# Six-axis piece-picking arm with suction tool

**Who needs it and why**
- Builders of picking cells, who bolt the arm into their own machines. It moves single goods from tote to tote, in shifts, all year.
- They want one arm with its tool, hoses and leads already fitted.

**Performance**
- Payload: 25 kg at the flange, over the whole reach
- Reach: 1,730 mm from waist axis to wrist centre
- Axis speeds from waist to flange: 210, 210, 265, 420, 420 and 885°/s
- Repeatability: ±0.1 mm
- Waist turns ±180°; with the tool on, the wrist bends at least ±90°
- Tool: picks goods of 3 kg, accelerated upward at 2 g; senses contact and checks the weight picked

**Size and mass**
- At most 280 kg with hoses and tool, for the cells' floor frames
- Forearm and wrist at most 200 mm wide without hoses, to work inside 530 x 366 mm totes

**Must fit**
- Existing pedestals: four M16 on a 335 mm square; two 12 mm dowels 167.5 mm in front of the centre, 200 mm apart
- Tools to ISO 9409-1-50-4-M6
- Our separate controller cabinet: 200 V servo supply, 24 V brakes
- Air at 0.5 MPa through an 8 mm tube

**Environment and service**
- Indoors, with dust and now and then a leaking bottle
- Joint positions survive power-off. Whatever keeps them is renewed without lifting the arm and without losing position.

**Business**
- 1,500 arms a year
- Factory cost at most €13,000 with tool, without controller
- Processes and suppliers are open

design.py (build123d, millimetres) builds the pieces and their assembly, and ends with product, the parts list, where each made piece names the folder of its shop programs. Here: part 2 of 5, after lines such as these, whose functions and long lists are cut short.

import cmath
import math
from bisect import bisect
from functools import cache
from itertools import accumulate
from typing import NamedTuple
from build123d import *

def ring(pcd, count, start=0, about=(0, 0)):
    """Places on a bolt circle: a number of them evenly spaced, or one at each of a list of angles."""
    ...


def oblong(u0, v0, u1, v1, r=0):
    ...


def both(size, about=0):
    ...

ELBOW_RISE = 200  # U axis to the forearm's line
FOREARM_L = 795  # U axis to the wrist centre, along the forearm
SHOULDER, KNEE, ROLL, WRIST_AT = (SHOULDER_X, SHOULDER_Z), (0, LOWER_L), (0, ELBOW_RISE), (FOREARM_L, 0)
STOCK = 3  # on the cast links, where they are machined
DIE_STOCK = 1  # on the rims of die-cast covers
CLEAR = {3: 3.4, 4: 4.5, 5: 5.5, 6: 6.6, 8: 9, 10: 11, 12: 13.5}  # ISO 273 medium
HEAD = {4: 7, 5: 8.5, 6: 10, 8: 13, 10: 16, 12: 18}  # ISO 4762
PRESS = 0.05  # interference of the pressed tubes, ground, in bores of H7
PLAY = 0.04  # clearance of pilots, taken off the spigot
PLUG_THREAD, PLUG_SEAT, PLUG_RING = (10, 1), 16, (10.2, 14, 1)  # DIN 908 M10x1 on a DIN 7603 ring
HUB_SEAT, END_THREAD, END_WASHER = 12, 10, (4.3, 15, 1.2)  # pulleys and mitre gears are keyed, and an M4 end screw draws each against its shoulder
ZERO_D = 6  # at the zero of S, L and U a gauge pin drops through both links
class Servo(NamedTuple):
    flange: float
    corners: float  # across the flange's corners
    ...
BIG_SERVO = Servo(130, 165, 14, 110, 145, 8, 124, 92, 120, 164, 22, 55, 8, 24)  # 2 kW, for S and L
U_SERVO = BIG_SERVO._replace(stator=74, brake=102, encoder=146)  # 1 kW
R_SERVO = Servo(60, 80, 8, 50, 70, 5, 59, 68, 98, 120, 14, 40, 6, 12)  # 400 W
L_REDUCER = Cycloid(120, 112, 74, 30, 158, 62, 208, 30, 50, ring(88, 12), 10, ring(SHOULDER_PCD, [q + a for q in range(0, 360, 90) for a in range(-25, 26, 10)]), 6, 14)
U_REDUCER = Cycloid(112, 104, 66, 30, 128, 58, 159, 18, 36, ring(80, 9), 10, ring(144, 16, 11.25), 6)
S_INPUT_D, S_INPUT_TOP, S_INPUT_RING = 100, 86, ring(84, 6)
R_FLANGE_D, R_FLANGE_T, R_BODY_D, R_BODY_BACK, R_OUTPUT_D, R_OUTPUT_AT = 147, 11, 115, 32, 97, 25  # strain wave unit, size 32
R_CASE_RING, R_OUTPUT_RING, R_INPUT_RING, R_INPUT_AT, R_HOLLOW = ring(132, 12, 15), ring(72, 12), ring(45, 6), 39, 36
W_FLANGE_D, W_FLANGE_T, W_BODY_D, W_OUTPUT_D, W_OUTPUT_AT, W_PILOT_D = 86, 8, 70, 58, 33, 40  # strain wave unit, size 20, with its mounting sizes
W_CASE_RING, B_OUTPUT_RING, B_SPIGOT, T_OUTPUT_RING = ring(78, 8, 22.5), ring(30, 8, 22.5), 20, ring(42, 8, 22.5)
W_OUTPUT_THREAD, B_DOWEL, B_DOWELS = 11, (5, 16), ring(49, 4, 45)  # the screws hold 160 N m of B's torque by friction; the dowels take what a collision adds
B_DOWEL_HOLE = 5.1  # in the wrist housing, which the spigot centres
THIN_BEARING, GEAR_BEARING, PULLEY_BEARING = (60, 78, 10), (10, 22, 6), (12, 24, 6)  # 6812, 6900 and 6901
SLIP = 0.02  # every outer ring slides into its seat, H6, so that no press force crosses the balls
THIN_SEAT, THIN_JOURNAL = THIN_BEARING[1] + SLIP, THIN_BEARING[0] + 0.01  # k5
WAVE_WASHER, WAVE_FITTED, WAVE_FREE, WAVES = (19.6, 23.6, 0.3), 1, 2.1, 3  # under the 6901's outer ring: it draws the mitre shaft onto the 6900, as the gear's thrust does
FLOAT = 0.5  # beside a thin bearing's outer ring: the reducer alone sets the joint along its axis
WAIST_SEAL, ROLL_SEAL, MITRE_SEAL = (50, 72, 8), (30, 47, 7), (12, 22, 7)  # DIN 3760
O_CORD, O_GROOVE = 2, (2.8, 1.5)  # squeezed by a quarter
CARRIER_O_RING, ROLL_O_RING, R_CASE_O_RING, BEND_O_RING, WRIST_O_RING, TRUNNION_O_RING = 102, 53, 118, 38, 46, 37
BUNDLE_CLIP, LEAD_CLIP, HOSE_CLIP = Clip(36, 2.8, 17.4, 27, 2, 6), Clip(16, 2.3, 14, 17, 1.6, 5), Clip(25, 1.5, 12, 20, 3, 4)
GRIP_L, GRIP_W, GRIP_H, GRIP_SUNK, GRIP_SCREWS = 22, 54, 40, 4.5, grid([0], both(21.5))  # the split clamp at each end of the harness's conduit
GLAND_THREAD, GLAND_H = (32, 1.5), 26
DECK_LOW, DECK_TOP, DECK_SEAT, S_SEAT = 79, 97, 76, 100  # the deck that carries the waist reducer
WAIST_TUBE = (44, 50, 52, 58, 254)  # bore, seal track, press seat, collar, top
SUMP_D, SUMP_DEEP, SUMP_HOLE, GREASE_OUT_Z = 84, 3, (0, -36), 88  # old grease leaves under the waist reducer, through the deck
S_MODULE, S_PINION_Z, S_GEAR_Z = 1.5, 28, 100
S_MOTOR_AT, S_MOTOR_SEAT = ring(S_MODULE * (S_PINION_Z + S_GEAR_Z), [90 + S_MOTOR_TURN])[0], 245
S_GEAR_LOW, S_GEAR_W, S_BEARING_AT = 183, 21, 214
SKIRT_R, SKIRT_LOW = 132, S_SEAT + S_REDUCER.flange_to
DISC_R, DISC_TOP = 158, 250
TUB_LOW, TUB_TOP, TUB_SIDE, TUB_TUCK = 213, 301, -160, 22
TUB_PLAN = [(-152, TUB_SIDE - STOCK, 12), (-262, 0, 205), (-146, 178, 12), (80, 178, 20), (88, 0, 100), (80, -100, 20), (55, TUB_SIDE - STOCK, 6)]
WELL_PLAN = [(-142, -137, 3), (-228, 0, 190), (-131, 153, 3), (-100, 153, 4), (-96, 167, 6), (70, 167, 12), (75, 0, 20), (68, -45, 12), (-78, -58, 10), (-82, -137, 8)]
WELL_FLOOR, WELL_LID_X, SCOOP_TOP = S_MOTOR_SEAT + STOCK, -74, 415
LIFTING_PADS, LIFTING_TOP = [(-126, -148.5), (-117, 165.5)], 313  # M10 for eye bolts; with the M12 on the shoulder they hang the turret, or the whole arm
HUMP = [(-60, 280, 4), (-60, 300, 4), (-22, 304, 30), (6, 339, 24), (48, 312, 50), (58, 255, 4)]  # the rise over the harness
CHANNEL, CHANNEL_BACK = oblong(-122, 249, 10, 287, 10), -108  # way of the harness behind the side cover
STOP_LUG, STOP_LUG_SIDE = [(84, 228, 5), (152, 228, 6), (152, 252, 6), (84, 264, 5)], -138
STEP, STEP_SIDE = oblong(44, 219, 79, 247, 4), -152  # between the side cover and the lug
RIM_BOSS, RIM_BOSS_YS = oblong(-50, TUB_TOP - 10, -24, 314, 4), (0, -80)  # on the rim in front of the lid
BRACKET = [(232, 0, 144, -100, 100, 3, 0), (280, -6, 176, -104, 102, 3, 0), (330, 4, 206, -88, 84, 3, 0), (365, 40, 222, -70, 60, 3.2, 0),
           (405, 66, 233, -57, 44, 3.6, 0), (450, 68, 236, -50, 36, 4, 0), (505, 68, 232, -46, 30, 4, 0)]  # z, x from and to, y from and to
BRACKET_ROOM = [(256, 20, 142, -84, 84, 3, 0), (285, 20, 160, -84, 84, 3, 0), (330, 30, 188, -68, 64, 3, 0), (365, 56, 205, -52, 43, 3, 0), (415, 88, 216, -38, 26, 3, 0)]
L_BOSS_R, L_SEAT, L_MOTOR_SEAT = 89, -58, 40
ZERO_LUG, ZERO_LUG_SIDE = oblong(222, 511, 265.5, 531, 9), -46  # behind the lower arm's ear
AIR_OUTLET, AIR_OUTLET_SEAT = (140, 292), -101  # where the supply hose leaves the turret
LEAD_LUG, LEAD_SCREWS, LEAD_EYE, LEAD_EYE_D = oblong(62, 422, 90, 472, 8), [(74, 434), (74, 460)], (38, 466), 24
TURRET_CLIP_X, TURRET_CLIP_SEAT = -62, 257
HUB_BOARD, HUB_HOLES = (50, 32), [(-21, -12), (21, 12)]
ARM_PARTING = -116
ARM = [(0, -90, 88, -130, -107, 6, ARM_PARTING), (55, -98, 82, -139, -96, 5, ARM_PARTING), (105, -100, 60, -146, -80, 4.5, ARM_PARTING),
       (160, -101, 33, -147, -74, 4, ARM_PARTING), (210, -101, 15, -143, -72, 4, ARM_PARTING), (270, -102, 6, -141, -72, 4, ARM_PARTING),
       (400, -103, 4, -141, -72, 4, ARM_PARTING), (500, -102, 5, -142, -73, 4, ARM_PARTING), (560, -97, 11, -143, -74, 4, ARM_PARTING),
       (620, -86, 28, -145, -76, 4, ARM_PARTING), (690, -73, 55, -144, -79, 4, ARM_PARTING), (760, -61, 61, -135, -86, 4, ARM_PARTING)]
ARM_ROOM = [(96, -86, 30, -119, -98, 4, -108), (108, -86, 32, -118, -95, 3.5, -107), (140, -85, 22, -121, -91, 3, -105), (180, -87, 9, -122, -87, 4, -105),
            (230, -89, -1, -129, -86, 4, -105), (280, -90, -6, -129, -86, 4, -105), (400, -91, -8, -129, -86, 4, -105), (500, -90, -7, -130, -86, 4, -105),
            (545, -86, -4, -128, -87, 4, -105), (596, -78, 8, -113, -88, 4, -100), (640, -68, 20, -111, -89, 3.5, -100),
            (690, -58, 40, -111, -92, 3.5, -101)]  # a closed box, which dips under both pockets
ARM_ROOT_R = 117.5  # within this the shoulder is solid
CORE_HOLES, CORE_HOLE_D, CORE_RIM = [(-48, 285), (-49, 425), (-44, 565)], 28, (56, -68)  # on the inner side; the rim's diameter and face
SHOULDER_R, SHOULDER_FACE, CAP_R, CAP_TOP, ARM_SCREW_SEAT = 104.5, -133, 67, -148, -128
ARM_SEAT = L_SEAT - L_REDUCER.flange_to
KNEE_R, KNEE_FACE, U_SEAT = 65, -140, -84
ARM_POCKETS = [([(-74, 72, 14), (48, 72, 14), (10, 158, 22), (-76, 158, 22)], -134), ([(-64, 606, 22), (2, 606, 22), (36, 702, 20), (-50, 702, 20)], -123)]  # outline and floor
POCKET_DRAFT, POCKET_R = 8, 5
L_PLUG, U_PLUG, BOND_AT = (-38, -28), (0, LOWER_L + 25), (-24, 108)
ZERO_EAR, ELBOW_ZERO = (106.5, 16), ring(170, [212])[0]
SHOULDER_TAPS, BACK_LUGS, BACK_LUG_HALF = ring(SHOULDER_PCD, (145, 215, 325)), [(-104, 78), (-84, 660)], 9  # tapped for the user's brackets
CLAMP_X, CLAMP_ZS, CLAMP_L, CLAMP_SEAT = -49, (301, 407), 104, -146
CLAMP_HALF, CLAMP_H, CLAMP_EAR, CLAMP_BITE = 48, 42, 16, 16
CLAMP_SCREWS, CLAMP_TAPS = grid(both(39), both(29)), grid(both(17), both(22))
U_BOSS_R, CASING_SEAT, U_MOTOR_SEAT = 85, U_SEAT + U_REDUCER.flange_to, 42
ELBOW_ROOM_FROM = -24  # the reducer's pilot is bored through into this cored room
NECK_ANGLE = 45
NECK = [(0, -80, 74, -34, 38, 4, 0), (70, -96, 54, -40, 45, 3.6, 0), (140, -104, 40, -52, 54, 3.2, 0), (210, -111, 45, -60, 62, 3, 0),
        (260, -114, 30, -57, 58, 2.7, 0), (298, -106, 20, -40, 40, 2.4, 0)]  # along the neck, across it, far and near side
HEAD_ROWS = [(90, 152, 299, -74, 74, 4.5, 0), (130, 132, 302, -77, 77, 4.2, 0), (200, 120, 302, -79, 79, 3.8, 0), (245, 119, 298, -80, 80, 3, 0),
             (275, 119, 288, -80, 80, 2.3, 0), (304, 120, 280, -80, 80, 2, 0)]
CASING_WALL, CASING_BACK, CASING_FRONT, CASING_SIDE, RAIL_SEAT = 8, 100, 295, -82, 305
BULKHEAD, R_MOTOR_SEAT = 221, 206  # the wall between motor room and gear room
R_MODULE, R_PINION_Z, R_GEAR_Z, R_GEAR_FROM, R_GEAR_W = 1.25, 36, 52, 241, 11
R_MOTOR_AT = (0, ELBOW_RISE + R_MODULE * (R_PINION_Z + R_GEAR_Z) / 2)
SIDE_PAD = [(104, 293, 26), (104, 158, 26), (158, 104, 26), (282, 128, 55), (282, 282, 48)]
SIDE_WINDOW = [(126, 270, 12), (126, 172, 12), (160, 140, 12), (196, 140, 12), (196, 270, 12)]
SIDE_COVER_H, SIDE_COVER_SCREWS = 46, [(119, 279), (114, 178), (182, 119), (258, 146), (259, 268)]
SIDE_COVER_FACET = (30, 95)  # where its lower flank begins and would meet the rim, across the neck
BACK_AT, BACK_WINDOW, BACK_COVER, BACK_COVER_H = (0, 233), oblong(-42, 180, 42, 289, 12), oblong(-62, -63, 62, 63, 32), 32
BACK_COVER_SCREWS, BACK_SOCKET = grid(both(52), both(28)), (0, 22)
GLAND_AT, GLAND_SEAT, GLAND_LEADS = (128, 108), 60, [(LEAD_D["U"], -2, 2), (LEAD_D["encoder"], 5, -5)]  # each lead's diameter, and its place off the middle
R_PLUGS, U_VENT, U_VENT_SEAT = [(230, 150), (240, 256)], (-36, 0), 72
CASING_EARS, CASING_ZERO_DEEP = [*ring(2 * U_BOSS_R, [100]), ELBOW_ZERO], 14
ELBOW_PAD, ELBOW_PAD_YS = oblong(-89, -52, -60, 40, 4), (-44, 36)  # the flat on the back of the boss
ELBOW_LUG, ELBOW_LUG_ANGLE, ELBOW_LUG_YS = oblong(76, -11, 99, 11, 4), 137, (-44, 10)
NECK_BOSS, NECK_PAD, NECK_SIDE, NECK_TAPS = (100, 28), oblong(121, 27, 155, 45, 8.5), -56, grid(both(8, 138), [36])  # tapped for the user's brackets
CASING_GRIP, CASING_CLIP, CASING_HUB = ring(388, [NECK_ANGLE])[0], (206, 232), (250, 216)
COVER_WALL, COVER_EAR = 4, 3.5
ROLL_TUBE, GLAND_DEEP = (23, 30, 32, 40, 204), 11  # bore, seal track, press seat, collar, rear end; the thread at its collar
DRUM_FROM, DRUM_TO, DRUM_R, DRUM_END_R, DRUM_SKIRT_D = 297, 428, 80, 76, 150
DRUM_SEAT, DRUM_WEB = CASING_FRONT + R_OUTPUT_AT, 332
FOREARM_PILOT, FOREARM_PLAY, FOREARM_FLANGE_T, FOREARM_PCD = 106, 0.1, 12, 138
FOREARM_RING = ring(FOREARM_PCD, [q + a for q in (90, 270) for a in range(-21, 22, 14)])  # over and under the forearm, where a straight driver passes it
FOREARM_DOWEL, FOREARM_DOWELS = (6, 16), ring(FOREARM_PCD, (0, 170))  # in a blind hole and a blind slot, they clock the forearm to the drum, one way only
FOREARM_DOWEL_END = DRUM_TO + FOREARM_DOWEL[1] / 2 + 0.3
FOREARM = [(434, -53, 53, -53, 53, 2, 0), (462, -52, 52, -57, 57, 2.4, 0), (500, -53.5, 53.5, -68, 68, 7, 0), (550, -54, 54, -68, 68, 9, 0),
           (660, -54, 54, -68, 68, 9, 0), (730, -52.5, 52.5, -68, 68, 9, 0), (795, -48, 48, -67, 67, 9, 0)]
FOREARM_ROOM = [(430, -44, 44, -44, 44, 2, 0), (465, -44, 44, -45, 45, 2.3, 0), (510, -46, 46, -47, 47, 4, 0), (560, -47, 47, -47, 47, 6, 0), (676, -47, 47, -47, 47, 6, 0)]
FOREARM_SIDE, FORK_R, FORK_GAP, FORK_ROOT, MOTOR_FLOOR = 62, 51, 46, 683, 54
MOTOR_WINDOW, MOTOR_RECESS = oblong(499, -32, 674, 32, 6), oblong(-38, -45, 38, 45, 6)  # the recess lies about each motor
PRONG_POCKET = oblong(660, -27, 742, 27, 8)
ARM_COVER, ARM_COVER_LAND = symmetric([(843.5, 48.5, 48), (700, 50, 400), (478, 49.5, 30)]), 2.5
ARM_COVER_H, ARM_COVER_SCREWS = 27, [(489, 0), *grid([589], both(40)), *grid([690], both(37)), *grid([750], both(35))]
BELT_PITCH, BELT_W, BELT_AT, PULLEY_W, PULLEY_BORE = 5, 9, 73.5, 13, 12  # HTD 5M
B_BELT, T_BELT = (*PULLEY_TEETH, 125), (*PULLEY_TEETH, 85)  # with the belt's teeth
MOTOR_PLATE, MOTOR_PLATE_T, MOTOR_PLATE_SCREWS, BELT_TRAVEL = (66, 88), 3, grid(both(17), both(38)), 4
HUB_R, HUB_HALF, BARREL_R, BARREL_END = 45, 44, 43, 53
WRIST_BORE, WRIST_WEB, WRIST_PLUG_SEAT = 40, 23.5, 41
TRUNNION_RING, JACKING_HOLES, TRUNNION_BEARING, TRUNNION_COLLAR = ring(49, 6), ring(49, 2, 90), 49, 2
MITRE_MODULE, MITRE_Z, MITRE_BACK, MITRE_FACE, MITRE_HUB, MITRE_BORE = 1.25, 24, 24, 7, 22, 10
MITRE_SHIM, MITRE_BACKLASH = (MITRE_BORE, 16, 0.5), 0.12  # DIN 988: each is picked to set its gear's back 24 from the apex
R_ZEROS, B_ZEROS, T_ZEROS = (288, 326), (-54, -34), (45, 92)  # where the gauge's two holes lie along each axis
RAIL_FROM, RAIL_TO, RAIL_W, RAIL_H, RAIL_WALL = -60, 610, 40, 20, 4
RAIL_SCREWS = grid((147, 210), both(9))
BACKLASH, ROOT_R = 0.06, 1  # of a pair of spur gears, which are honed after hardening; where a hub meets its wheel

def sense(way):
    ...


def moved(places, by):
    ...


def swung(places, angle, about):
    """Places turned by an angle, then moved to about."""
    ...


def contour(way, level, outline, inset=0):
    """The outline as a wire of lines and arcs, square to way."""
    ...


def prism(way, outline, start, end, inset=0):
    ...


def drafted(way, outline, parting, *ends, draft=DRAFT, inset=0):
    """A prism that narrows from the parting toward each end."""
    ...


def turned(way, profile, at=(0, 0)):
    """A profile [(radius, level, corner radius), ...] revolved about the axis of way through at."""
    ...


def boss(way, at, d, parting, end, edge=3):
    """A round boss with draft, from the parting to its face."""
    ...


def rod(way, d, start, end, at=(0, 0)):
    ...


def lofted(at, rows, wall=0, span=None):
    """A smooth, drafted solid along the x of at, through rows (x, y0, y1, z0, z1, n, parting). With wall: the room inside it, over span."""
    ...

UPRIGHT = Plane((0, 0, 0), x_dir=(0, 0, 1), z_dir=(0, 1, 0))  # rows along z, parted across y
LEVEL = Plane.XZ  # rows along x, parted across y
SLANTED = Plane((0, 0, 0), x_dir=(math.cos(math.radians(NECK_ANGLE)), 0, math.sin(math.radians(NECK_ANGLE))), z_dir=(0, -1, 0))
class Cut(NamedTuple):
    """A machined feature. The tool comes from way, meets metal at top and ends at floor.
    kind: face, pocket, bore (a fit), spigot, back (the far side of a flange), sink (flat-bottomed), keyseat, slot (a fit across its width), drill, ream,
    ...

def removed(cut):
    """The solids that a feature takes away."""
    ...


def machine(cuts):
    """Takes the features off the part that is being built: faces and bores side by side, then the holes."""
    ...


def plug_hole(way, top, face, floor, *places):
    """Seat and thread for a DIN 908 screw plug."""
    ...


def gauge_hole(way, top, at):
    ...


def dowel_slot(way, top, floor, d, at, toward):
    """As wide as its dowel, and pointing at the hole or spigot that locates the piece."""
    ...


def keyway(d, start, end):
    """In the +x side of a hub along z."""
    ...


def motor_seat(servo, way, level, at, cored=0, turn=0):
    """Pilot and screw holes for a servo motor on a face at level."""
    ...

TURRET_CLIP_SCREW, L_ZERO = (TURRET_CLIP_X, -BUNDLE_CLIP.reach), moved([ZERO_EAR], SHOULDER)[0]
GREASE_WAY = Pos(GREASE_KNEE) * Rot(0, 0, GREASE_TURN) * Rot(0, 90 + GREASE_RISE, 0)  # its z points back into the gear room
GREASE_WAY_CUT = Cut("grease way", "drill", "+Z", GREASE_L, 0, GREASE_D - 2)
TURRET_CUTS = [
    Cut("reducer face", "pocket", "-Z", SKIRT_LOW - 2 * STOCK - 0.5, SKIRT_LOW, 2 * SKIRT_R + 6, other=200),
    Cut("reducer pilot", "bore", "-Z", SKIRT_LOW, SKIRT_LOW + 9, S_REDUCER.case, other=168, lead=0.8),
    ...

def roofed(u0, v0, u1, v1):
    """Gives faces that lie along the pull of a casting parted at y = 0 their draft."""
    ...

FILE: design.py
@cache
def turret_outside():
    tucked = [(x + TUB_TUCK * (x < 0), y, r) for x, y, r in TUB_PLAN]
    near, far = L_SEAT - 2 * STOCK, L_MOTOR_SEAT + STOCK
    with BuildPart() as outside:
        add(Solid.make_loft([contour("Z", TUB_LOW - 1, tucked), contour("Z", TUB_TOP + 2 * STOCK, TUB_PLAN)], ruled=True))
        add(turned("Z", [(0, TUB_LOW - 2), (DISC_R, TUB_LOW - 2), (DISC_R, DISC_TOP - 4, 6), (0, DISC_TOP + 10)]))
        add(roofed(-300, TUB_LOW, 300, TUB_TOP + 5.5), mode=Mode.INTERSECT)
        add(rod("Z", 2 * SKIRT_R, SKIRT_LOW - 10, TUB_LOW + 10) & roofed(-200, SKIRT_LOW - 5.5, 200, TUB_TOP))
        add(drafted("Y", HUMP, 0, TUB_SIDE - STOCK, draft=1.15, inset=-2))
        add([drafted("Y", STOP_LUG, 0, STOP_LUG_SIDE, inset=-3), drafted("Y", STEP, -90, STEP_SIDE), drafted("Y", RIM_BOSS, *RIM_BOSS_YS)])
        add(lofted(UPRIGHT, BRACKET))
        add(turned("Y", [(0, near), (70, near), (72, L_SEAT + 4, 3), (L_BOSS_R - 2, L_SEAT + 6, 9), (L_BOSS_R, 0), (L_BOSS_R - 1.3, far), (0, far)], SHOULDER))
        add([drafted("Y", LEAD_LUG, 0, far - 0.5, inset=-1), drafted("Y", ZERO_LUG, 0, ZERO_LUG_SIDE, inset=-1), boss("Y", AIR_OUTLET, 28, -60, AIR_OUTLET_SEAT - STOCK)])
        for (x, y), side in zip(LIFTING_PADS, (TUB_SIDE - STOCK, TUB_PLAN[2][1])):
            add(drafted("Y", oblong(x - 12, TUB_TOP - 10, x + 12, LIFTING_TOP + STOCK, 3), y - math.copysign(14, y), side))
    return outside.part


@cache
def turret_well():
    """The well for the waist motor and the leads, as far as it scoops the bracket."""
    with BuildPart() as well:
        add(prism("Z", WELL_PLAN, WELL_FLOOR, SCOOP_TOP + 10))
        add(drafted("Y", [(-260, 200), (120, 200), (120, SCOOP_TOP), (-20, SCOOP_TOP), (-60, TUB_TOP + 38), (-260, TUB_TOP + 38)], 0, -200, 200), mode=Mode.INTERSECT)
        add(boss("Z", TURRET_CLIP_SCREW, 24, WELL_FLOOR - 1, TURRET_CLIP_SEAT + STOCK), mode=Mode.SUBTRACT)
    return well.part


@cache
def turret_rooms():
    """Well, bracket, gear room and harness channel in one, and the cup round the shoulder motor's shaft."""
    with BuildPart() as room:
        add(turret_well())
        add(lofted(UPRIGHT, BRACKET_ROOM))
        add(turned("Z", [(0, SKIRT_LOW - 44), (102, SKIRT_LOW - 34), (102, SKIRT_LOW + 6), (85, SKIRT_LOW + 6), (85, S_BEARING_AT - 4, 5), (29, S_BEARING_AT - 4),
                         (29, WELL_FLOOR + 2), (0, WELL_FLOOR + 2)]))
        add(drafted("Y", CHANNEL, CHANNEL_BACK, TUB_SIDE - 30, draft=1.15))
    cup = turned("Y", [(0, L_SEAT - 32), (27, L_SEAT - 32), (29, L_SEAT - 7), (29, -26, 4), (48, -22, 8), (50, L_MOTOR_SEAT + 4), (47, L_MOTOR_SEAT + 34),
                       (0, L_MOTOR_SEAT + 34)], SHOULDER)
    return [room.part, cup]


def make_turret():
    with BuildPart() as turret:
        add(turret_outside())
        add(turret_rooms(), mode=Mode.SUBTRACT)
        machine(TURRET_CUTS)
        add([GREASE_WAY * way for way in removed(GREASE_WAY_CUT)], mode=Mode.SUBTRACT)
    return turret.part


# ================================================================ lower arm
CLAMP_PLACES = [(CLAMP_X, z) for z in CLAMP_ZS]
ELBOW_PRINT = [(0, U_SEAT + 36), (28, U_SEAT + 36), (30, U_SEAT + 2), (0, U_SEAT + 2)]
CLAMP_PAD = oblong(CLAMP_X - CLAMP_HALF - 1, CLAMP_ZS[0] - CLAMP_L / 2 - 2, CLAMP_X + CLAMP_HALF + 1, CLAMP_ZS[1] + CLAMP_L / 2 + 2, 8)
CLAMP_HOLES = [hole for place in CLAMP_PLACES for hole in moved(CLAMP_SCREWS, place)]
KNEE_EAR, BOND_SEAT = moved([ELBOW_ZERO], KNEE)[0], ARM_POCKETS[0][1] - 1
LOWER_ARM_CUTS = [
    Cut("reducer face", "pocket", "+Y", -78, ARM_SEAT, 2 * SHOULDER_R + 2, other=118),
    Cut("reducer pilot", "bore", "+Y", ARM_SEAT, L_SEAT - L_REDUCER.case_end - 1, L_REDUCER.case, other=118, lead=0.8),
    Cut("elbow pad", "pocket", "+Y", U_SEAT + 18, U_SEAT + STOCK, 2 * KNEE_R + 4, [KNEE], 56),
    Cut("elbow pilot", "bore", "+Y", U_SEAT + STOCK, U_SEAT, U_REDUCER.hub, [KNEE], 56, 0.8),
    Cut("carrier screws", "tap", "+Y", U_SEAT, U_SEAT - 27, 10, moved(U_REDUCER.carrier_ring, KNEE)),
    Cut("clamp pad", "face", "-Y", CLAMP_SEAT - STOCK, CLAMP_SEAT, CLAMP_PAD),
    Cut("screw seats", "sink", "-Y", CAP_TOP - 1, ARM_SCREW_SEAT, 11, L_REDUCER.case_ring),
    Cut("reducer screws", "drill", "-Y", ARM_SCREW_SEAT, ARM_SEAT + 1, CLEAR[6], L_REDUCER.case_ring),
    Cut("clamp screws", "tap", "-Y", CLAMP_SEAT, CLAMP_SEAT + 12, 6, CLAMP_HOLES),
    Cut("user's holes in the shoulder", "tap", "-Y", SHOULDER_FACE - 5, SHOULDER_FACE + 10, 6, SHOULDER_TAPS),
    Cut("user's holes in the lugs", "tap", "-Y", ARM_PARTING - BACK_LUG_HALF, ARM_PARTING + 2, 6, BACK_LUGS),
    Cut("zeroing holes", "ream", "-Y", SHOULDER_FACE, ARM_SEAT + 8, ZERO_D, [ZERO_EAR, KNEE_EAR]),
    Cut("seat of the earth terminal", "sink", "-Y", ARM_POCKETS[0][1] - 4, BOND_SEAT, 14, [BOND_AT]),
    Cut("earth screw", "tap", "-Y", BOND_SEAT, BOND_SEAT + 12, 5, [BOND_AT]),
    *plug_hole("-Y", CAP_TOP - 1, CAP_TOP + 1, CAP_TOP + 13, L_PLUG),
    *plug_hole("-Y", KNEE_FACE - 7, KNEE_FACE - 4, KNEE_FACE + 12, U_PLUG),
]


def arm_pocket(outline, floor):
    with BuildPart() as pocket:
        add(drafted("Y", outline, floor, CAP_TOP - 4, draft=-POCKET_DRAFT))
        fillet(pocket.faces().sort_by(Axis.Y)[-1].edges(), POCKET_R)
    return pocket.part


@cache
def lower_arm_outside():
    inner, knee, (near, far) = ARM_SEAT + STOCK, U_SEAT + STOCK + 2, both(BACK_LUG_HALF, ARM_PARTING)
    with BuildPart() as outside:
        add(lofted(UPRIGHT, ARM))
        add([arm_pocket(*pocket) for pocket in ARM_POCKETS], mode=Mode.SUBTRACT)
        add(turned("Y", [(0, inner - 1), (SHOULDER_R - 3, inner - 1), (SHOULDER_R - 1.5, inner + 40), (0, inner + 40)]), mode=Mode.SUBTRACT)  # room for the reducer
        add(turned("Y", [(0, inner), (SHOULDER_R - 0.5, inner), (SHOULDER_R, ARM_PARTING), (SHOULDER_R - 0.7, SHOULDER_FACE, 4), (CAP_R + 6, SHOULDER_FACE, 3),
                         (CAP_R, CAP_TOP, 6), (0, CAP_TOP)]))
        add(turned("Y", [(0, knee), (KNEE_R - 1.2, knee), (KNEE_R, ARM_PARTING), (KNEE_R - 1, KNEE_FACE, 12), (0, KNEE_FACE)], KNEE))
        add(drafted("Y", CLAMP_PAD, ARM_PARTING, CLAMP_SEAT - STOCK))
        add([turned("Y", [(0, ARM_SEAT - 1), (r, ARM_SEAT - 1, 2), (r + 0.5, ARM_PARTING), (r, SHOULDER_FACE + 2, 2), (0, SHOULDER_FACE + 2)], at)
             for at, r in ((ZERO_EAR, 9), (KNEE_EAR, 10))])
        add([turned("Y", [(0, near), (8, near, 2), (8.5, ARM_PARTING), (8, far, 2), (0, far)], at) for at in BACK_LUGS])
        add([boss("Y", U_PLUG, 24, ARM_PARTING, KNEE_FACE - 6), boss("Y", BOND_AT, 12, ARM_PARTING, BOND_SEAT - 2, 1)])
        add([boss("Y", at, CORE_RIM[0], ARM_PARTING, CORE_RIM[1]) for at in CORE_HOLES])
    return outside.part


@cache
def lower_arm_prints():
    """The three holes through which the core of the hollow is held."""
    return [boss("Y", at, CORE_HOLE_D, -95, CORE_RIM[1] + 30) for at in CORE_HOLES]


@cache
def lower_arm_rooms():
    """The hollow of the arm, and the grease rooms in shoulder and elbow."""
    with BuildPart() as room:
        add(lofted(UPRIGHT, ARM_ROOM))
        add(rod("Y", 2 * ARM_ROOT_R, CAP_TOP, 0), mode=Mode.SUBTRACT)
        add(lower_arm_prints())
    cap = turned("Y", [(0, CAP_TOP + 10), (60.5, CAP_TOP + 10, 4), (61.5, ARM_SEAT + STOCK), (59, ARM_SEAT + 34), (0, ARM_SEAT + 34)])
    return [room.part, cap, turned("Y", [*ELBOW_PRINT[:3], (30, U_SEAT - 21, 3), (48, U_SEAT - 21, 2), (48, KNEE_FACE + 9, 6), (0, KNEE_FACE + 9)], KNEE)]


def make_lower_arm():
    with BuildPart() as arm:
        add(lower_arm_outside())
        add(lower_arm_rooms(), mode=Mode.SUBTRACT)
        machine(LOWER_ARM_CUTS)
    return arm.part


# ================================================================ casing
RAIL_PAD = oblong(134, 280, 224, RAIL_SEAT + STOCK, 4)
CASING_STANDOFFS, CASING_CLIP_SCREW = swung(HUB_HOLES, -90, CASING_HUB), (CASING_CLIP[0] + LEAD_CLIP.reach, CASING_CLIP[1])
CASING_CUTS = [
    Cut("side pad", "face", "-Y", CASING_SIDE - STOCK, CASING_SIDE, oblong(98, 98, 288, 300)),
    Cut("reducer face", "pocket", "-Y", CASING_SEAT - STOCK - 1.5, CASING_SEAT, 2 * U_BOSS_R + 20, other=106),
    Cut("reducer pilot", "bore", "-Y", CASING_SEAT, ELBOW_ROOM_FROM + 2, U_REDUCER.case, other=106, lead=0.8),
    Cut("reducer screws", "tap", "-Y", CASING_SEAT, CASING_SEAT + 14, 6, U_REDUCER.case_ring),
    Cut("cover screws", "tap", "-Y", CASING_SIDE, CASING_SIDE + 11, 5, SIDE_COVER_SCREWS),
    Cut("conduit clamp screws", "tap", "-Y", CASING_SIDE, CASING_SIDE + 11, 4, swung(GRIP_SCREWS, NECK_ANGLE, CASING_GRIP)),
    Cut("clip screw", "tap", "-Y", CASING_SIDE, CASING_SIDE + 8, LEAD_CLIP.screw, [CASING_CLIP_SCREW]),
    Cut("standoffs", "tap", "-Y", CASING_SIDE, CASING_SIDE + 7, 3, CASING_STANDOFFS),
    Cut("plug thread", "tap", "-Y", CASING_SIDE, CASING_SIDE + 11, PLUG_THREAD, R_PLUGS),
    Cut("grease ways", "drill", "-Y", CASING_SIDE + 11, -50, 6, R_PLUGS),
    Cut("user's holes", "tap", "-Y", NECK_SIDE, NECK_SIDE + 9, 6, [NECK_BOSS, *NECK_TAPS]),
    Cut("user's hole in the ear", "tap", "-Y", CASING_SEAT, CASING_SEAT + 14, 6, CASING_EARS[:1]),
    Cut("zeroing hole of the elbow", "ream", "-Y", CASING_SEAT, CASING_SEAT + CASING_ZERO_DEEP, ZERO_D, [ELBOW_ZERO]),
    Cut("motor pad", "pocket", "+Y", U_MOTOR_SEAT + STOCK + 1, U_MOTOR_SEAT, 2 * U_BOSS_R + 2, other=100),
    *motor_seat(U_SERVO, "+Y", U_MOTOR_SEAT, (0, 0), 100, NECK_ANGLE),
    Cut("gland seat", "pocket", "+Y", GLAND_SEAT + STOCK, GLAND_SEAT, 46, [GLAND_AT]),
    Cut("gland thread", "tap", "+Y", GLAND_SEAT, GLAND_SEAT - 20, GLAND_THREAD, [GLAND_AT]),
    Cut("reducer face", "pocket", "+X", CASING_FRONT + 2 * STOCK, CASING_FRONT, 176, [ROLL], 104),
    Cut("reducer pilot", "bore", "+X", CASING_FRONT, CASING_FRONT - 20, R_BODY_D, [ROLL], 104, 0.8),
    Cut("seal seat", "bore", "+X", BULKHEAD, BULKHEAD - ROLL_SEAL[2] - 1, ROLL_SEAL[1], [ROLL], lead=0.8),
    Cut("way of the roll tube", "pocket", "+X", BULKHEAD - ROLL_SEAL[2] - 1, R_MOTOR_SEAT - STOCK - 1, 36, [ROLL]),
    Cut("reducer screws", "tap", "+X", CASING_FRONT, CASING_FRONT - 11, 5, moved(R_CASE_RING, ROLL)),
    Cut("back face", "face", "-X", CASING_BACK - 2 * STOCK, CASING_BACK, oblong(-80, 167, 80, 304)),
    Cut("motor seat", "pocket", "-X", R_MOTOR_SEAT - STOCK - 0.5, R_MOTOR_SEAT, oblong(-33, -32.5, 33, 32.5, 10.5), [R_MOTOR_AT]),
    Cut("motor pilot", "bore", "-X", R_MOTOR_SEAT, BULKHEAD - 2, R_SERVO.pilot, [R_MOTOR_AT]),
    Cut("motor screws", "tap", "-X", R_MOTOR_SEAT, R_MOTOR_SEAT + 10, R_SERVO.screw, ring(R_SERVO.pcd, 4, 45, R_MOTOR_AT)),
    Cut("cover screws", "tap", "-X", CASING_BACK, CASING_BACK + 13, 5, moved(BACK_COVER_SCREWS, BACK_AT)),
    Cut("rail pad", "face", "+Z", RAIL_SEAT + STOCK, RAIL_SEAT, oblong(130, -24, 228, 24)),
    Cut("rail screws", "tap", "+Z", RAIL_SEAT, RAIL_SEAT - 15, 6, RAIL_SCREWS),
    *plug_hole("+Z", U_BOSS_R, U_VENT_SEAT, U_VENT_SEAT - 15, U_VENT),
    gauge_hole("-Z", ELBOW_RISE - DRUM_R - 0.5, (R_ZEROS[0], 0)),
]

@cache
def casing_outside():
    near, far = CASING_SEAT - STOCK, U_MOTOR_SEAT + STOCK
    with BuildPart() as outside:
        add(lofted(LEVEL, HEAD_ROWS) & roofed(CASING_BACK - 4.5, 0, CASING_FRONT + 4.5, 400))
        add(lofted(SLANTED, NECK))
        add(turned("Y", [(0, near), (U_BOSS_R - 1.5, near), (U_BOSS_R, 0), (U_BOSS_R - 1.3, far), (0, far)]))
        add(drafted("Y", SIDE_PAD, 0, CASING_SIDE - STOCK, inset=-2.5))
        add(drafted("Y", RAIL_PAD, 0, *both(RAIL_W / 2 + 1)))
        add(boss("Y", GLAND_AT, 42, 0, GLAND_SEAT + 2))
        add([drafted("Y", ELBOW_PAD, 0, *ELBOW_PAD_YS), drafted("Y", swung(ELBOW_LUG, ELBOW_LUG_ANGLE, (0, 0)), 0, *ELBOW_LUG_YS)])
        add([boss("Y", NECK_BOSS, 17, 0, NECK_SIDE), drafted("Y", NECK_PAD, 0, NECK_SIDE, inset=-1), *(boss("Y", at, 16, 0, near - 0.5, 2) for at in CASING_EARS)])
    return outside.part


@cache
def casing_prints():
    """The openings of the motor room: at the back and under the side cover."""
    back = prism("X", BACK_WINDOW, CASING_BACK - 45, CASING_BACK + 14) & drafted("Y", oblong(CASING_BACK - 38, BACK_WINDOW[0][1] + 0.2, 200, BACK_WINDOW[2][1] - 0.2), 0, -60, 60)
    return [back, drafted("Y", SIDE_WINDOW, -40, CASING_SIDE - 30)]


@cache
def casing_rooms():
    """Motor room with the hollow of the neck, gear room, and the room round the elbow motor's shaft."""
    with BuildPart() as motor_room:
        add(lofted(SLANTED, NECK, CASING_WALL, (24, 250)))
        add(rod("Y", 2 * U_BOSS_R - 8, -60, 60), mode=Mode.SUBTRACT)
        add(rod("X", 176, R_MOTOR_SEAT - STOCK + 1, CASING_FRONT + 30, ROLL), mode=Mode.SUBTRACT)
        add(lofted(LEVEL, HEAD_ROWS, CASING_WALL, (CASING_BACK + 10, R_MOTOR_SEAT + 6)) & prism("X", oblong(-100, 0, 100, 400), 0, R_MOTOR_SEAT - STOCK))
        add(casing_prints())
    with BuildPart() as gear_room:
        add(lofted(LEVEL, HEAD_ROWS, CASING_WALL, (BULKHEAD - 6, CASING_FRONT - 18)) & prism("X", oblong(-100, 0, 100, 400), BULKHEAD, 400))
        add(turned("X", [(0, BULKHEAD + 20), (54, BULKHEAD + 20), (54, CASING_FRONT + 50), (0, CASING_FRONT + 56)], ROLL))
        add(rod("X", R_SERVO.pilot + 4, BULKHEAD - 3, BULKHEAD + 5, R_MOTOR_AT))  # run-out for the motor's pilot bore
        add(boss("Y", CASING_CLIP_SCREW, 12, CASING_SIDE, CASING_SIDE + 14, 2), mode=Mode.SUBTRACT)  # keeps the clip's thread out of the grease
    near, far = CASING_SEAT - STOCK, U_MOTOR_SEAT + STOCK
    elbow = turned("Y", [(0, near - 28), (53, near - 28), (55, near), (55, ELBOW_ROOM_FROM), (72, ELBOW_ROOM_FROM, 8), (72, 16, 8), (51, 20, 4), (51, far), (49, far + 28), (0, far + 28)])
    return [motor_room.part, gear_room.part, elbow]


def make_casing():
    with BuildPart() as casing:
        add(casing_outside())
        add(casing_rooms(), mode=Mode.SUBTRACT)
        machine(CASING_CUTS)
    return casing.part


# ================================================================ drum
DRUM_CUTS = [
    Cut("output screws", "drill", "-X", DRUM_SEAT, DRUM_WEB + 1, CLEAR[5], R_OUTPUT_RING),
    Cut("forearm screws", "tap", "+X", DRUM_TO, DRUM_TO - 15, 6, FOREARM_RING),
    Cut("dowel holes", "ream", "+X", DRUM_TO, DRUM_TO - FOREARM_DOWEL[1] / 2, FOREARM_DOWEL[0], FOREARM_DOWELS),
    gauge_hole("-Z", 0.5 - DRUM_R, (R_ZEROS[1], 0)),
]
DRUM_BACK = [(DRUM_SKIRT_D / 2 + 0.5, DRUM_FROM), (DRUM_SKIRT_D / 2, DRUM_FROM + 0.5), (DRUM_SKIRT_D / 2, DRUM_SEAT - 3), (R_OUTPUT_D / 2 + 0.5, DRUM_SEAT - 3),
             (R_OUTPUT_D / 2, DRUM_SEAT - 2.5), (R_OUTPUT_D / 2, DRUM_SEAT), (ROLL_TUBE[2] / 2, DRUM_SEAT), (ROLL_TUBE[2] / 2, DRUM_WEB + 5)]
DRUM_FRONT = [(FOREARM_PILOT / 2 + 0.8, DRUM_TO), (FOREARM_PILOT / 2, DRUM_TO - 0.8), (FOREARM_PILOT / 2, DRUM_TO - 24), (46, DRUM_TO - 24), (46, DRUM_WEB)]


@cache
def drum_outside():
    return turned("X", [(0, DRUM_FROM - 14), (DRUM_R - 9, DRUM_FROM - 4), (DRUM_R + 0.1, DRUM_FROM - 2), (DRUM_END_R, DRUM_TO + 2), (48, DRUM_TO + 5), (0, DRUM_TO + 10)])


@cache
def drum_room():
    return turned("X", [(0, DRUM_FROM - 40), (DRUM_SKIRT_D / 2 - STOCK, DRUM_FROM - 30), (DRUM_SKIRT_D / 2 - STOCK, DRUM_SEAT - 6, 3), (13, DRUM_SEAT - 6),
                        (13, DRUM_WEB + STOCK), (44, DRUM_WEB + STOCK), (50, DRUM_WEB - 1, 3), (70, DRUM_WEB - 1, 6), (68, DRUM_TO - 21, 6), (50, DRUM_TO - 21, 2),
                        (50, DRUM_TO + 34), (0, DRUM_TO + 40)])


def make_drum():
    with BuildPart() as drum:
        add(drum_outside())
        add(drum_room(), mode=Mode.SUBTRACT)
        add(rod("X", 200, DRUM_FROM, DRUM_TO), mode=Mode.INTERSECT)  # both ends faced
        for bore in (DRUM_BACK, DRUM_FRONT):
            add(turned("X", [(0, bore[0][1]), *bore, (0, bore[-1][1])]), mode=Mode.SUBTRACT)
        machine(DRUM_CUTS)
    return drum.part


# ================================================================ forearm
def belt_centres(small, large, teeth):
    """The centre distance at which a belt of so many teeth is taut."""
    r1, r2, centres = small * BELT_PITCH / math.tau, large * BELT_PITCH / math.tau, teeth * BELT_PITCH / 2
    for _ in range(8):
        a = math.asin((r1 - r2) / centres)
        centres = (teeth * BELT_PITCH - r1 * (math.pi + 2 * a) - r2 * (math.pi - 2 * a)) / (2 * math.cos(a))
    return centres


B_MOTOR_AT, T_MOTOR_AT = (FOREARM_L - belt_centres(*B_BELT), 0), (FOREARM_L - belt_centres(*T_BELT), 0)
FOREARM_FLANGE = DRUM_TO + FOREARM_FLANGE_T


def forearm_side(way, motor):
    s = sense(way)
    return [Cut("cover seat", "face", way, s * (FOREARM_SIDE + 7), s * FOREARM_SIDE, oblong(462, -56, FOREARM_L + FORK_R + 2, 56)),
            Cut("motor recess", "pocket", way, s * FOREARM_SIDE, s * MOTOR_FLOOR, MOTOR_RECESS, [motor]),
            Cut("motor plate screws", "tap", way, s * MOTOR_FLOOR, s * (MOTOR_FLOOR - 16), 4, moved(MOTOR_PLATE_SCREWS, motor)),
            Cut("cover screws", "tap", way, s * FOREARM_SIDE, s * (FOREARM_SIDE - 10), 4, ARM_COVER_SCREWS)]


FOREARM_CUTS = [
    *forearm_side("+Y", B_MOTOR_AT),
    Cut("reducer seat", "pocket", "+Y", FOREARM_SIDE, MOTOR_FLOOR, W_FLANGE_D + 1, [WRIST_AT]),
    Cut("reducer pilot", "bore", "+Y", MOTOR_FLOOR, FORK_GAP - 1, W_BODY_D, [WRIST_AT], lead=0.5),
    Cut("reducer screws", "tap", "+Y", MOTOR_FLOOR, FORK_GAP - 2, 4, moved(W_CASE_RING, WRIST_AT)),
    *forearm_side("-Y", T_MOTOR_AT),
    Cut("bearing seat", "bore", "-Y", -FOREARM_SIDE, FLOAT - TRUNNION_BEARING, THIN_SEAT, [WRIST_AT], lead=0.8),
    Cut("way of the trunnion", "pocket", "-Y", FLOAT - TRUNNION_BEARING, 1 - FORK_GAP, 73, [WRIST_AT]),
    Cut("end of the spigot", "pocket", "-X", DRUM_TO - 11, DRUM_TO - 5, 122, other=84),
    Cut("spigot", "spigot", "-X", DRUM_TO - 5, DRUM_TO, FOREARM_PILOT - FOREARM_PLAY, other=2 * DRUM_END_R + 6, lead=0.5),
    Cut("seat of the screw heads", "back", "-X", FOREARM_FLANGE, FOREARM_FLANGE + 6, 114, other=2 * DRUM_END_R + 6),
    Cut("flange screws", "drill", "-X", DRUM_TO, FOREARM_FLANGE + 4, CLEAR[6], FOREARM_RING),
    Cut("dowel hole", "ream", "-X", DRUM_TO, FOREARM_DOWEL_END, FOREARM_DOWEL[0], FOREARM_DOWELS[:1]),
    dowel_slot("-X", DRUM_TO, FOREARM_DOWEL_END, FOREARM_DOWEL[0], FOREARM_DOWELS[1], toward=FOREARM_DOWELS[0]),
    gauge_hole("+Z", FORK_R - 1, (FOREARM_L, B_ZEROS[0])),
]


@cache
def forearm_outside():
    side = FOREARM_SIDE + STOCK
    with BuildPart() as outside:
        add(lofted(LEVEL, FOREARM))
        add(turned("X", [(0, DRUM_TO - 13), (56, DRUM_TO - 7), (57, DRUM_TO - 4.5), (DRUM_END_R - 0.5, DRUM_TO - 2), (DRUM_END_R - 0.5, FOREARM_FLANGE + 1.5),
                         (56, FOREARM_FLANGE + 4), (50, FOREARM_FLANGE + 12), (0, FOREARM_FLANGE + 12)]))
        add(drafted("Y", ARM_COVER, 0, -side, side, inset=-ARM_COVER_LAND))
        for s, bore in ((1, W_BODY_D), (-1, 73)):
            add(drafted("Y", PRONG_POCKET, s * (side + 6), s * (MOTOR_FLOOR + 2), draft=3), mode=Mode.SUBTRACT)
            add(turned("Y", [(0, s * (FORK_GAP - 2)), (bore / 2 - STOCK - 1, s * (FORK_GAP - 2)), (bore / 2 - STOCK + 0.5, s * (side + 6)), (0, s * (side + 6))], WRIST_AT), mode=Mode.SUBTRACT)
    return outside.part


@cache
def forearm_prints():
    """The openings of the forearm: its mouth, the motor windows and the gap of the fork."""
    gap = prism("Z", oblong(FORK_ROOT, -FORK_GAP, FOREARM_L + 120, FORK_GAP, 14), -90, 90) & drafted("Y", oblong(600, -74, FOREARM_L + 74, 74, 20), 0, -60, 60)
    mouth = turned("X", [(0, DRUM_TO - 50), (43.5, DRUM_TO - 45), (43.5, DRUM_TO + 12), (0, DRUM_TO + 12)])
    return [mouth, *(drafted("Y", MOTOR_WINDOW, s * 36, s * (FOREARM_SIDE + 28), inset=-0.6) for s in (-1, 1)), gap]


@cache
def forearm_rooms():
    *openings, gap = forearm_prints()
    with BuildPart() as room:
        add(lofted(LEVEL, FOREARM_ROOM))
        add(openings)
    return [room.part, gap]


def make_forearm():
    with BuildPart() as forearm:
        add(forearm_outside())
        add(forearm_rooms(), mode=Mode.SUBTRACT)
        machine(FOREARM_CUTS)
    return forearm.part


# ================================================================ wrist housing
B_FACE = FOREARM_SIDE - W_OUTPUT_AT  # where the output of the B reducer meets the housing
HUB_FACE = oblong(-HUB_R - 2, -HUB_R - 2, HUB_R + 2, HUB_R + 2)
WRIST_CUTS = [
    Cut("trunnion face", "face", "-Y", -HUB_HALF - 5, -HUB_HALF, HUB_FACE),
    Cut("trunnion seat and gear room", "bore", "-Y", -HUB_HALF, WRIST_WEB, WRIST_BORE, other=33, lead=0.5),
    Cut("trunnion screws", "tap", "-Y", -HUB_HALF, 10 - HUB_HALF, 4, TRUNNION_RING),
    Cut("reducer side", "face", "+Y", HUB_HALF + 5, HUB_HALF, HUB_FACE),
    Cut("reducer recess", "pocket", "+Y", HUB_HALF, B_FACE, W_BODY_D + 3),
    Cut("reducer pilot", "bore", "+Y", B_FACE, WRIST_WEB - 1, B_SPIGOT, lead=0.3),
    Cut("output screws", "drill", "+Y", B_FACE, WRIST_WEB - 1, CLEAR[5], B_OUTPUT_RING),
    Cut("dowel holes", "ream", "+Y", B_FACE, B_FACE - B_DOWEL[1] / 2 - 1, B_DOWEL_HOLE, B_DOWELS),
    Cut("end face", "face", "+X", BARREL_END + 5, BARREL_END, HUB_FACE),
    Cut("reducer pilot", "bore", "+X", BARREL_END, 4, W_PILOT_D, other=33, lead=0.5),
    Cut("reducer screws", "tap", "+X", BARREL_END, BARREL_END - 10, 4, W_CASE_RING),
    *(cut for way, s in (("+Z", 1), ("-Z", -1))  # oil for the mitre gears goes in at the top and out at the bottom
      for cut in (*plug_hole(way, s * (HUB_R + 0.5), s * WRIST_PLUG_SEAT, s * (WRIST_PLUG_SEAT - 10), (0, 0)), Cut("oil way", "drill", way, s * (WRIST_PLUG_SEAT - 10), s * 16, 6))),
    gauge_hole("+Z", HUB_R, (0, B_ZEROS[1])),
    gauge_hole("+Z", BARREL_R, (T_ZEROS[0], 0)),
]


@cache
def wrist_outside():
    with BuildPart() as outside:
        add([rod("Y", 2 * HUB_R, *both(HUB_HALF + 5)), rod("X", 2 * BARREL_R, 0, BARREL_END + 5)])
        add(drafted("Z", oblong(-60, -HUB_HALF - STOCK - 0.5, BARREL_END + STOCK + 0.5, HUB_HALF + STOCK + 0.5), 0, -50, 50, draft=2), mode=Mode.INTERSECT)
    return outside.part


@cache
def wrist_room():
    with BuildPart() as room:
        add(turned("Y", [(0, -HUB_HALF - 28), (17.5, -HUB_HALF - 26), (17.5, WRIST_WEB - 2, 3), (0, WRIST_WEB - 2)]))
        add(turned("X", [(0, 0), (17, 0), (17, BARREL_END + 26), (0, BARREL_END + 28)]))
    return room.part


def make_wrist_housing():
    with BuildPart() as housing:
        add(wrist_outside())
        add(wrist_room(), mode=Mode.SUBTRACT)
        machine(WRIST_CUTS)
    return housing.part


# ================================================================ die-cast covers
class Cover(NamedTuple):
    outline: list
    height: float
    lean: float  # of its flanks, in degrees
    edge: float
    screws: list
    screw: int
    facet: tuple = ()


SIDE_COVER = Cover(SIDE_PAD, SIDE_COVER_H, 14, 12, SIDE_COVER_SCREWS, 5, SIDE_COVER_FACET)
REAR_COVER = Cover(BACK_COVER, BACK_COVER_H, 12, 16, BACK_COVER_SCREWS, 5)
FOREARM_COVER = Cover(ARM_COVER, ARM_COVER_H, 5, 14, ARM_COVER_SCREWS, 4)
HARNESS_NOTCH = swung(oblong(-26, -GRIP_W / 2 - 0.3, 24, GRIP_W / 2 + 0.3, 9), NECK_ANGLE, CASING_GRIP)  # the conduit's clamp fills it, with silicone in the gap


def dome(cover, wall=0):
    """The outside of a cover with the stock on its rim, or the room under it."""
    slope = math.tan(math.radians(cover.lean))
    with BuildPart() as shape:
        add(drafted("Z", cover.outline, -DIE_STOCK, cover.height - wall, draft=cover.lean, inset=wall * math.hypot(1, slope) - DIE_STOCK * slope))
        fillet(shape.faces().sort_by(Axis.Z)[-1].edges(), cover.edge - wall)
        if cover.facet:
            down = Vector(SLANTED.x_dir.Z, -SLANTED.x_dir.X)
            normal = down * cover.height + Vector(0, 0, cover.facet[1] - cover.facet[0])
            split(bisect_by=Plane(down * cover.facet[1], z_dir=normal).offset(-wall), keep=Keep.BOTTOM)
    return shape.part


def niches(cover, wall, floor):
    """The recesses for the screws, each open toward the nearest edge; with wall, the far side of their walls."""
    rim, found = contour("Z", 0, cover.outline), []
    half = HEAD[cover.screw] / 2 + 1 + wall
    for at in cover.screws:
        outward = complex(*list(rim.closest_points(Vertex(*at, 0))[0])[:2]) - complex(*at)
        plan = [complex(*at) + outward / abs(outward) * complex(u, v) for u, v in ((-half, -half), (30, -half - 8), (30, half + 8), (-half, half))]
        found.append(drafted("Z", [(p.real, p.imag, half) for p in plan], floor, cover.height + 1, draft=-3))
    return found


def cover_outside(cover):
    with BuildPart() as outside:
        add(dome(cover))
        add(niches(cover, 0, COVER_EAR), mode=Mode.SUBTRACT)
    return outside.part


def cover_room(cover):
    with BuildPart() as room:
        add(dome(cover, COVER_WALL))
        add(niches(cover, COVER_WALL, -DIE_STOCK - 1), mode=Mode.SUBTRACT)
    return room.part


def cover_cuts(cover):
    us, vs = [p[0] for p in cover.outline], [p[1] for p in cover.outline]
    return [Cut("rim", "face", "-Z", -DIE_STOCK - 0.5, 0, oblong(min(us) - 4, min(vs) - 4, max(us) + 4, max(vs) + 4)),
            Cut("screw holes", "drill", "-Z", 0, COVER_EAR + 1, CLEAR[cover.screw], cover.screws)]


SIDE_COVER_CUTS = [*cover_cuts(SIDE_COVER), Cut("harness notch", "pocket", "-Z", 0, GRIP_H + 0.5, HARNESS_NOTCH)]
REAR_COVER_CUTS = [*cover_cuts(REAR_COVER), Cut("valve socket", "drill", "-Z", BACK_COVER_H - COVER_WALL, BACK_COVER_H + 1, 16.5, [BACK_SOCKET])]
FOREARM_COVER_CUTS = cover_cuts(FOREARM_COVER)


def die_cast(cover, cuts):
    with BuildPart() as piece:
        add(cover_outside(cover))
        add(cover_room(cover), mode=Mode.SUBTRACT)
        machine(cuts)
    return piece.part


def make_casing_cover():
    return die_cast(SIDE_COVER, SIDE_COVER_CUTS)


def make_rear_cover():
    return die_cast(REAR_COVER, REAR_COVER_CUTS)


def make_forearm_cover():
    return die_cast(FOREARM_COVER, FOREARM_COVER_CUTS)


# ================================================================ gears
def involute(module, teeth, radius, backlash=BACKLASH):
    """Half the angle that a tooth of 20 degrees covers at a radius."""
    base, pressure = module * teeth / 2 * math.cos(math.radians(20)), math.radians(20)
    roll = math.acos(min(base / radius, 1))
    return (math.pi / 2 - backlash / module / 2) / teeth + math.tan(pressure) - pressure - math.tan(roll) + roll


def toothed(module, teeth, start, end):
    """A spur gear with a tooth on +x."""
    pitch = module * teeth / 2
    root, tip = pitch - 1.25 * module, pitch + module
    foot = max(root, pitch * math.cos(math.radians(20)))
    edges = []
    for k in range(teeth):
        def at(radius, side, k=k):
            point = cmath.rect(radius, k * math.tau / teeth + side * involute(module, teeth, radius))
            return Vector(point.real, point.imag, start)
        edges += [Edge.make_three_point_arc(at(foot, side), at((foot + tip) / 2, side), at(tip, side)) for side in (-1, 1)]
        edges += [Edge.make_line(at(tip, -1), at(tip, 1)), Edge.make_line(at(root, 1), at(root, -1, k + 1))]
        edges += [Edge.make_line(at(root, side), at(foot, side)) for side in (-1, 1) if foot > root]
    return Solid.extrude(Face(Wire(edges)), (0, 0, end - start))


def hub(d, start, end):
    return turned("Z", [(0, start - 1), (d / 2 + ROOT_R + 0.1, start - 1), (d / 2 + ROOT_R + 0.1, start), (d / 2, start, ROOT_R), (d / 2, end), (0, end)])


class Pinion(NamedTuple):
    """It hangs on a motor's shaft: z counts from the motor's mounting face."""
    servo: Servo
    module: float
    teeth: int
    width: float
    end: float
    hub: float
    washer: tuple  # DIN 440: thread, diameter, thickness


S_PINION = Pinion(BIG_SERVO, S_MODULE, S_PINION_Z, 24, S_GEAR_LOW - 1 - S_MOTOR_SEAT, 35, (8, 28, 3))
R_PINION = Pinion(R_SERVO, R_MODULE, R_PINION_Z, 13, R_MOTOR_SEAT - R_GEAR_FROM - R_GEAR_W - 1, 26, (5, 18, 2))


def pinion(size):
    servo = size.servo
    with BuildPart() as gear:
        add(toothed(size.module, size.teeth, size.end, size.end + size.width))
        add(hub(size.hub, size.end + size.width, -servo.collar))
        Hole(servo.shaft / 2)
        add(rod("Z", size.washer[1] + 1, size.end, -servo.reach - 1), mode=Mode.SUBTRACT)  # room for washer and end screw
        add(keyway(servo.shaft, size.end, 0), mode=Mode.SUBTRACT)
    return gear.part


def make_waist_pinion():
    return pinion(S_PINION)


def make_roll_pinion():
    return pinion(R_PINION)


S_GEAR_SEAT, S_GEAR_SHOULDER, S_GEAR_BORE = S_SEAT + S_INPUT_TOP - S_GEAR_LOW, S_BEARING_AT - S_GEAR_LOW, WAIST_TUBE[1] + 3
S_GEAR_TOP, S_GEAR_HUB = S_GEAR_SHOULDER + THIN_BEARING[2], THIN_BEARING[0] + 5
CENTRE_GEAR_CUTS = [Cut("screw seats", "sink", "+Z", S_GEAR_W, S_GEAR_W - 7, 11, S_INPUT_RING),
                    Cut("screw holes", "drill", "+Z", S_GEAR_W - 7, S_GEAR_SEAT - 1, CLEAR[6], S_INPUT_RING)]


def make_centre_gear():
    journal = THIN_JOURNAL / 2
    with BuildPart() as gear:
        add(toothed(S_MODULE, S_GEAR_Z, 0, S_GEAR_W))
        add(hub(S_GEAR_HUB, S_GEAR_W, S_GEAR_SHOULDER))
        add(turned("Z", [(0, S_GEAR_SHOULDER), (journal, S_GEAR_SHOULDER), (journal, S_GEAR_TOP - 0.8), (journal - 0.8, S_GEAR_TOP), (0, S_GEAR_TOP)]))
        Hole(S_GEAR_BORE / 2)
        add(rod("Z", S_INPUT_D, 0, S_GEAR_SEAT), mode=Mode.SUBTRACT)  # pilot on the reducer's input
        machine(CENTRE_GEAR_CUTS)
    return gear.part


R_GEAR_SEAT, R_GEAR_HUB, R_GEAR_BORE = CASING_FRONT - R_INPUT_AT - R_GEAR_FROM, 54, ROLL_TUBE[1] + 2
ROLL_GEAR_CUTS = [Cut("screw holes", "drill", "-Z", 0, R_GEAR_SEAT + 1, CLEAR[4], R_INPUT_RING)]


def make_roll_gear():
    pilot = (R_HOLLOW - PLAY) / 2
    with BuildPart() as gear:
        add(toothed(R_MODULE, R_GEAR_Z, 0, R_GEAR_W))
        add(hub(R_GEAR_HUB, R_GEAR_W, R_GEAR_SEAT))
        add(turned("Z", [(0, R_GEAR_SEAT), (pilot, R_GEAR_SEAT), (pilot, R_GEAR_SEAT + 2.5), (pilot - 0.5, R_GEAR_SEAT + 3), (0, R_GEAR_SEAT + 3)]))
        Hole(R_GEAR_BORE / 2)
        machine(ROLL_GEAR_CUTS)
    return gear.part


# ================================================================ turned pieces
WAIST_COLLAR_T, ROLL_COLLAR_T, MOUTH = 4, 18, 0.8  # the chamfer at both ends of the bore spares the cables


def guard_profile(size, collar_length, seat_length, length):
    """The outside of a cable tube, from its nose to its collar; z = 0 is the collar's shoulder."""
    _, track, press, collar, _ = (v / 2 for v in size)
    press += PRESS / 2
    return [(track - 1, length), (track, length - 3), (track, seat_length + 3), (press, seat_length), (press, 0), (collar, 0), (collar, -collar_length)]


WAIST_TUBE_PROFILE = guard_profile(WAIST_TUBE, WAIST_COLLAR_T, S_SEAT - SUMP_DEEP - DECK_SEAT - 1, WAIST_TUBE[4] - DECK_SEAT)
ROLL_TUBE_PROFILE = guard_profile(ROLL_TUBE, ROLL_COLLAR_T, DRUM_WEB - DRUM_SEAT - 1, DRUM_WEB - ROLL_TUBE[4])
ROLL_GLAND_THREAD = Cut("gland thread", "tap", "-Z", -ROLL_COLLAR_T, GLAND_DEEP - ROLL_COLLAR_T, GLAND_THREAD)


def guard_tube(profile, bore, *cuts):
    with BuildPart() as tube:
        back, nose, r = profile[-1][1], profile[0][1], bore / 2
        add(turned("Z", [*profile, (r + MOUTH, back), (r, back + MOUTH), (r, nose - MOUTH), (r + MOUTH, nose)]))
        machine(cuts)
    return tube.part


def make_waist_tube():
    return guard_tube(WAIST_TUBE_PROFILE, WAIST_TUBE[0])


def make_roll_tube():
    return guard_tube(ROLL_TUBE_PROFILE, ROLL_TUBE[0], ROLL_GLAND_THREAD)


MITRE_SHOULDER = MITRE_BACK + MITRE_SHIM[2]  # from the apex: what each gear's shim lies on
TRUNNION_NOSE, TRUNNION_SHOULDER = HUB_HALF - MITRE_SHOULDER, TRUNNION_BEARING - HUB_HALF + THIN_BEARING[2]
TRUNNION_END = TRUNNION_SHOULDER + TRUNNION_COLLAR
TRUNNION_PROFILE = [((WRIST_BORE - PLAY) / 2 - 0.8, -TRUNNION_NOSE), ((WRIST_BORE - PLAY) / 2, 0.8 - TRUNNION_NOSE), ((WRIST_BORE - PLAY) / 2, 0), (THIN_JOURNAL / 2 - 0.8, 0),
                    (THIN_JOURNAL / 2, 0.8), (THIN_JOURNAL / 2, TRUNNION_SHOULDER), (THIN_BEARING[0] / 2 + 2, TRUNNION_SHOULDER), (THIN_BEARING[0] / 2 + 2, TRUNNION_END)]
TRUNNION_BORE, TRUNNION_GROOVE_AT = GEAR_BEARING[1] - 3, -6
GEAR_BEARING_TO, PULLEY_BEARING_AT = GEAR_BEARING[2] - TRUNNION_NOSE, TRUNNION_END - PULLEY_BEARING[2]
MITRE_SEAL_AT = PULLEY_BEARING_AT - WAVE_FITTED
TRUNNION_SEATS = [Cut("seat of the gear's bearing", "bore", "-Z", -TRUNNION_NOSE, GEAR_BEARING_TO, GEAR_BEARING[1] + SLIP, lead=0.4),
                  Cut("seat of the pulley's bearing", "bore", "+Z", TRUNNION_END, MITRE_SEAL_AT, PULLEY_BEARING[1] + SLIP, lead=0.4),
                  Cut("seal seat", "bore", "+Z", MITRE_SEAL_AT, MITRE_SEAL_AT - MITRE_SEAL[2], MITRE_SEAL[1], lead=0.3)]
TRUNNION_CUTS = [Cut("screw seats", "sink", "+Z", TRUNNION_END, TRUNNION_END - 5, 8, TRUNNION_RING),
                 Cut("screw holes", "drill", "+Z", TRUNNION_END - 5, -1, CLEAR[4], TRUNNION_RING),
                 Cut("jacking threads", "tap", "+Z", TRUNNION_END, -2, 5, JACKING_HOLES)]


def make_trunnion():
    with BuildPart() as trunnion:
        add(turned("Z", [(0, -TRUNNION_NOSE), *TRUNNION_PROFILE, (0, TRUNNION_END)]))
        Hole(TRUNNION_BORE / 2)
        near, far = both(O_GROOVE[0] / 2, TRUNNION_GROOVE_AT)
        add(turned("Z", oblong(TRUNNION_O_RING / 2, near, WRIST_BORE / 2 + 1, far)), mode=Mode.SUBTRACT)
        machine([*TRUNNION_SEATS, *TRUNNION_CUTS])
    return trunnion.part


PULLEY_FROM = BELT_AT - PULLEY_W / 2 - HUB_HALF  # on the mitre shaft, which shares the trunnion's z
MITRE_COLLAR_D, MITRE_SHAFT_FROM, MITRE_SHAFT_TO = 15, MITRE_BACK - HUB_SEAT - HUB_HALF, PULLEY_FROM + HUB_SEAT
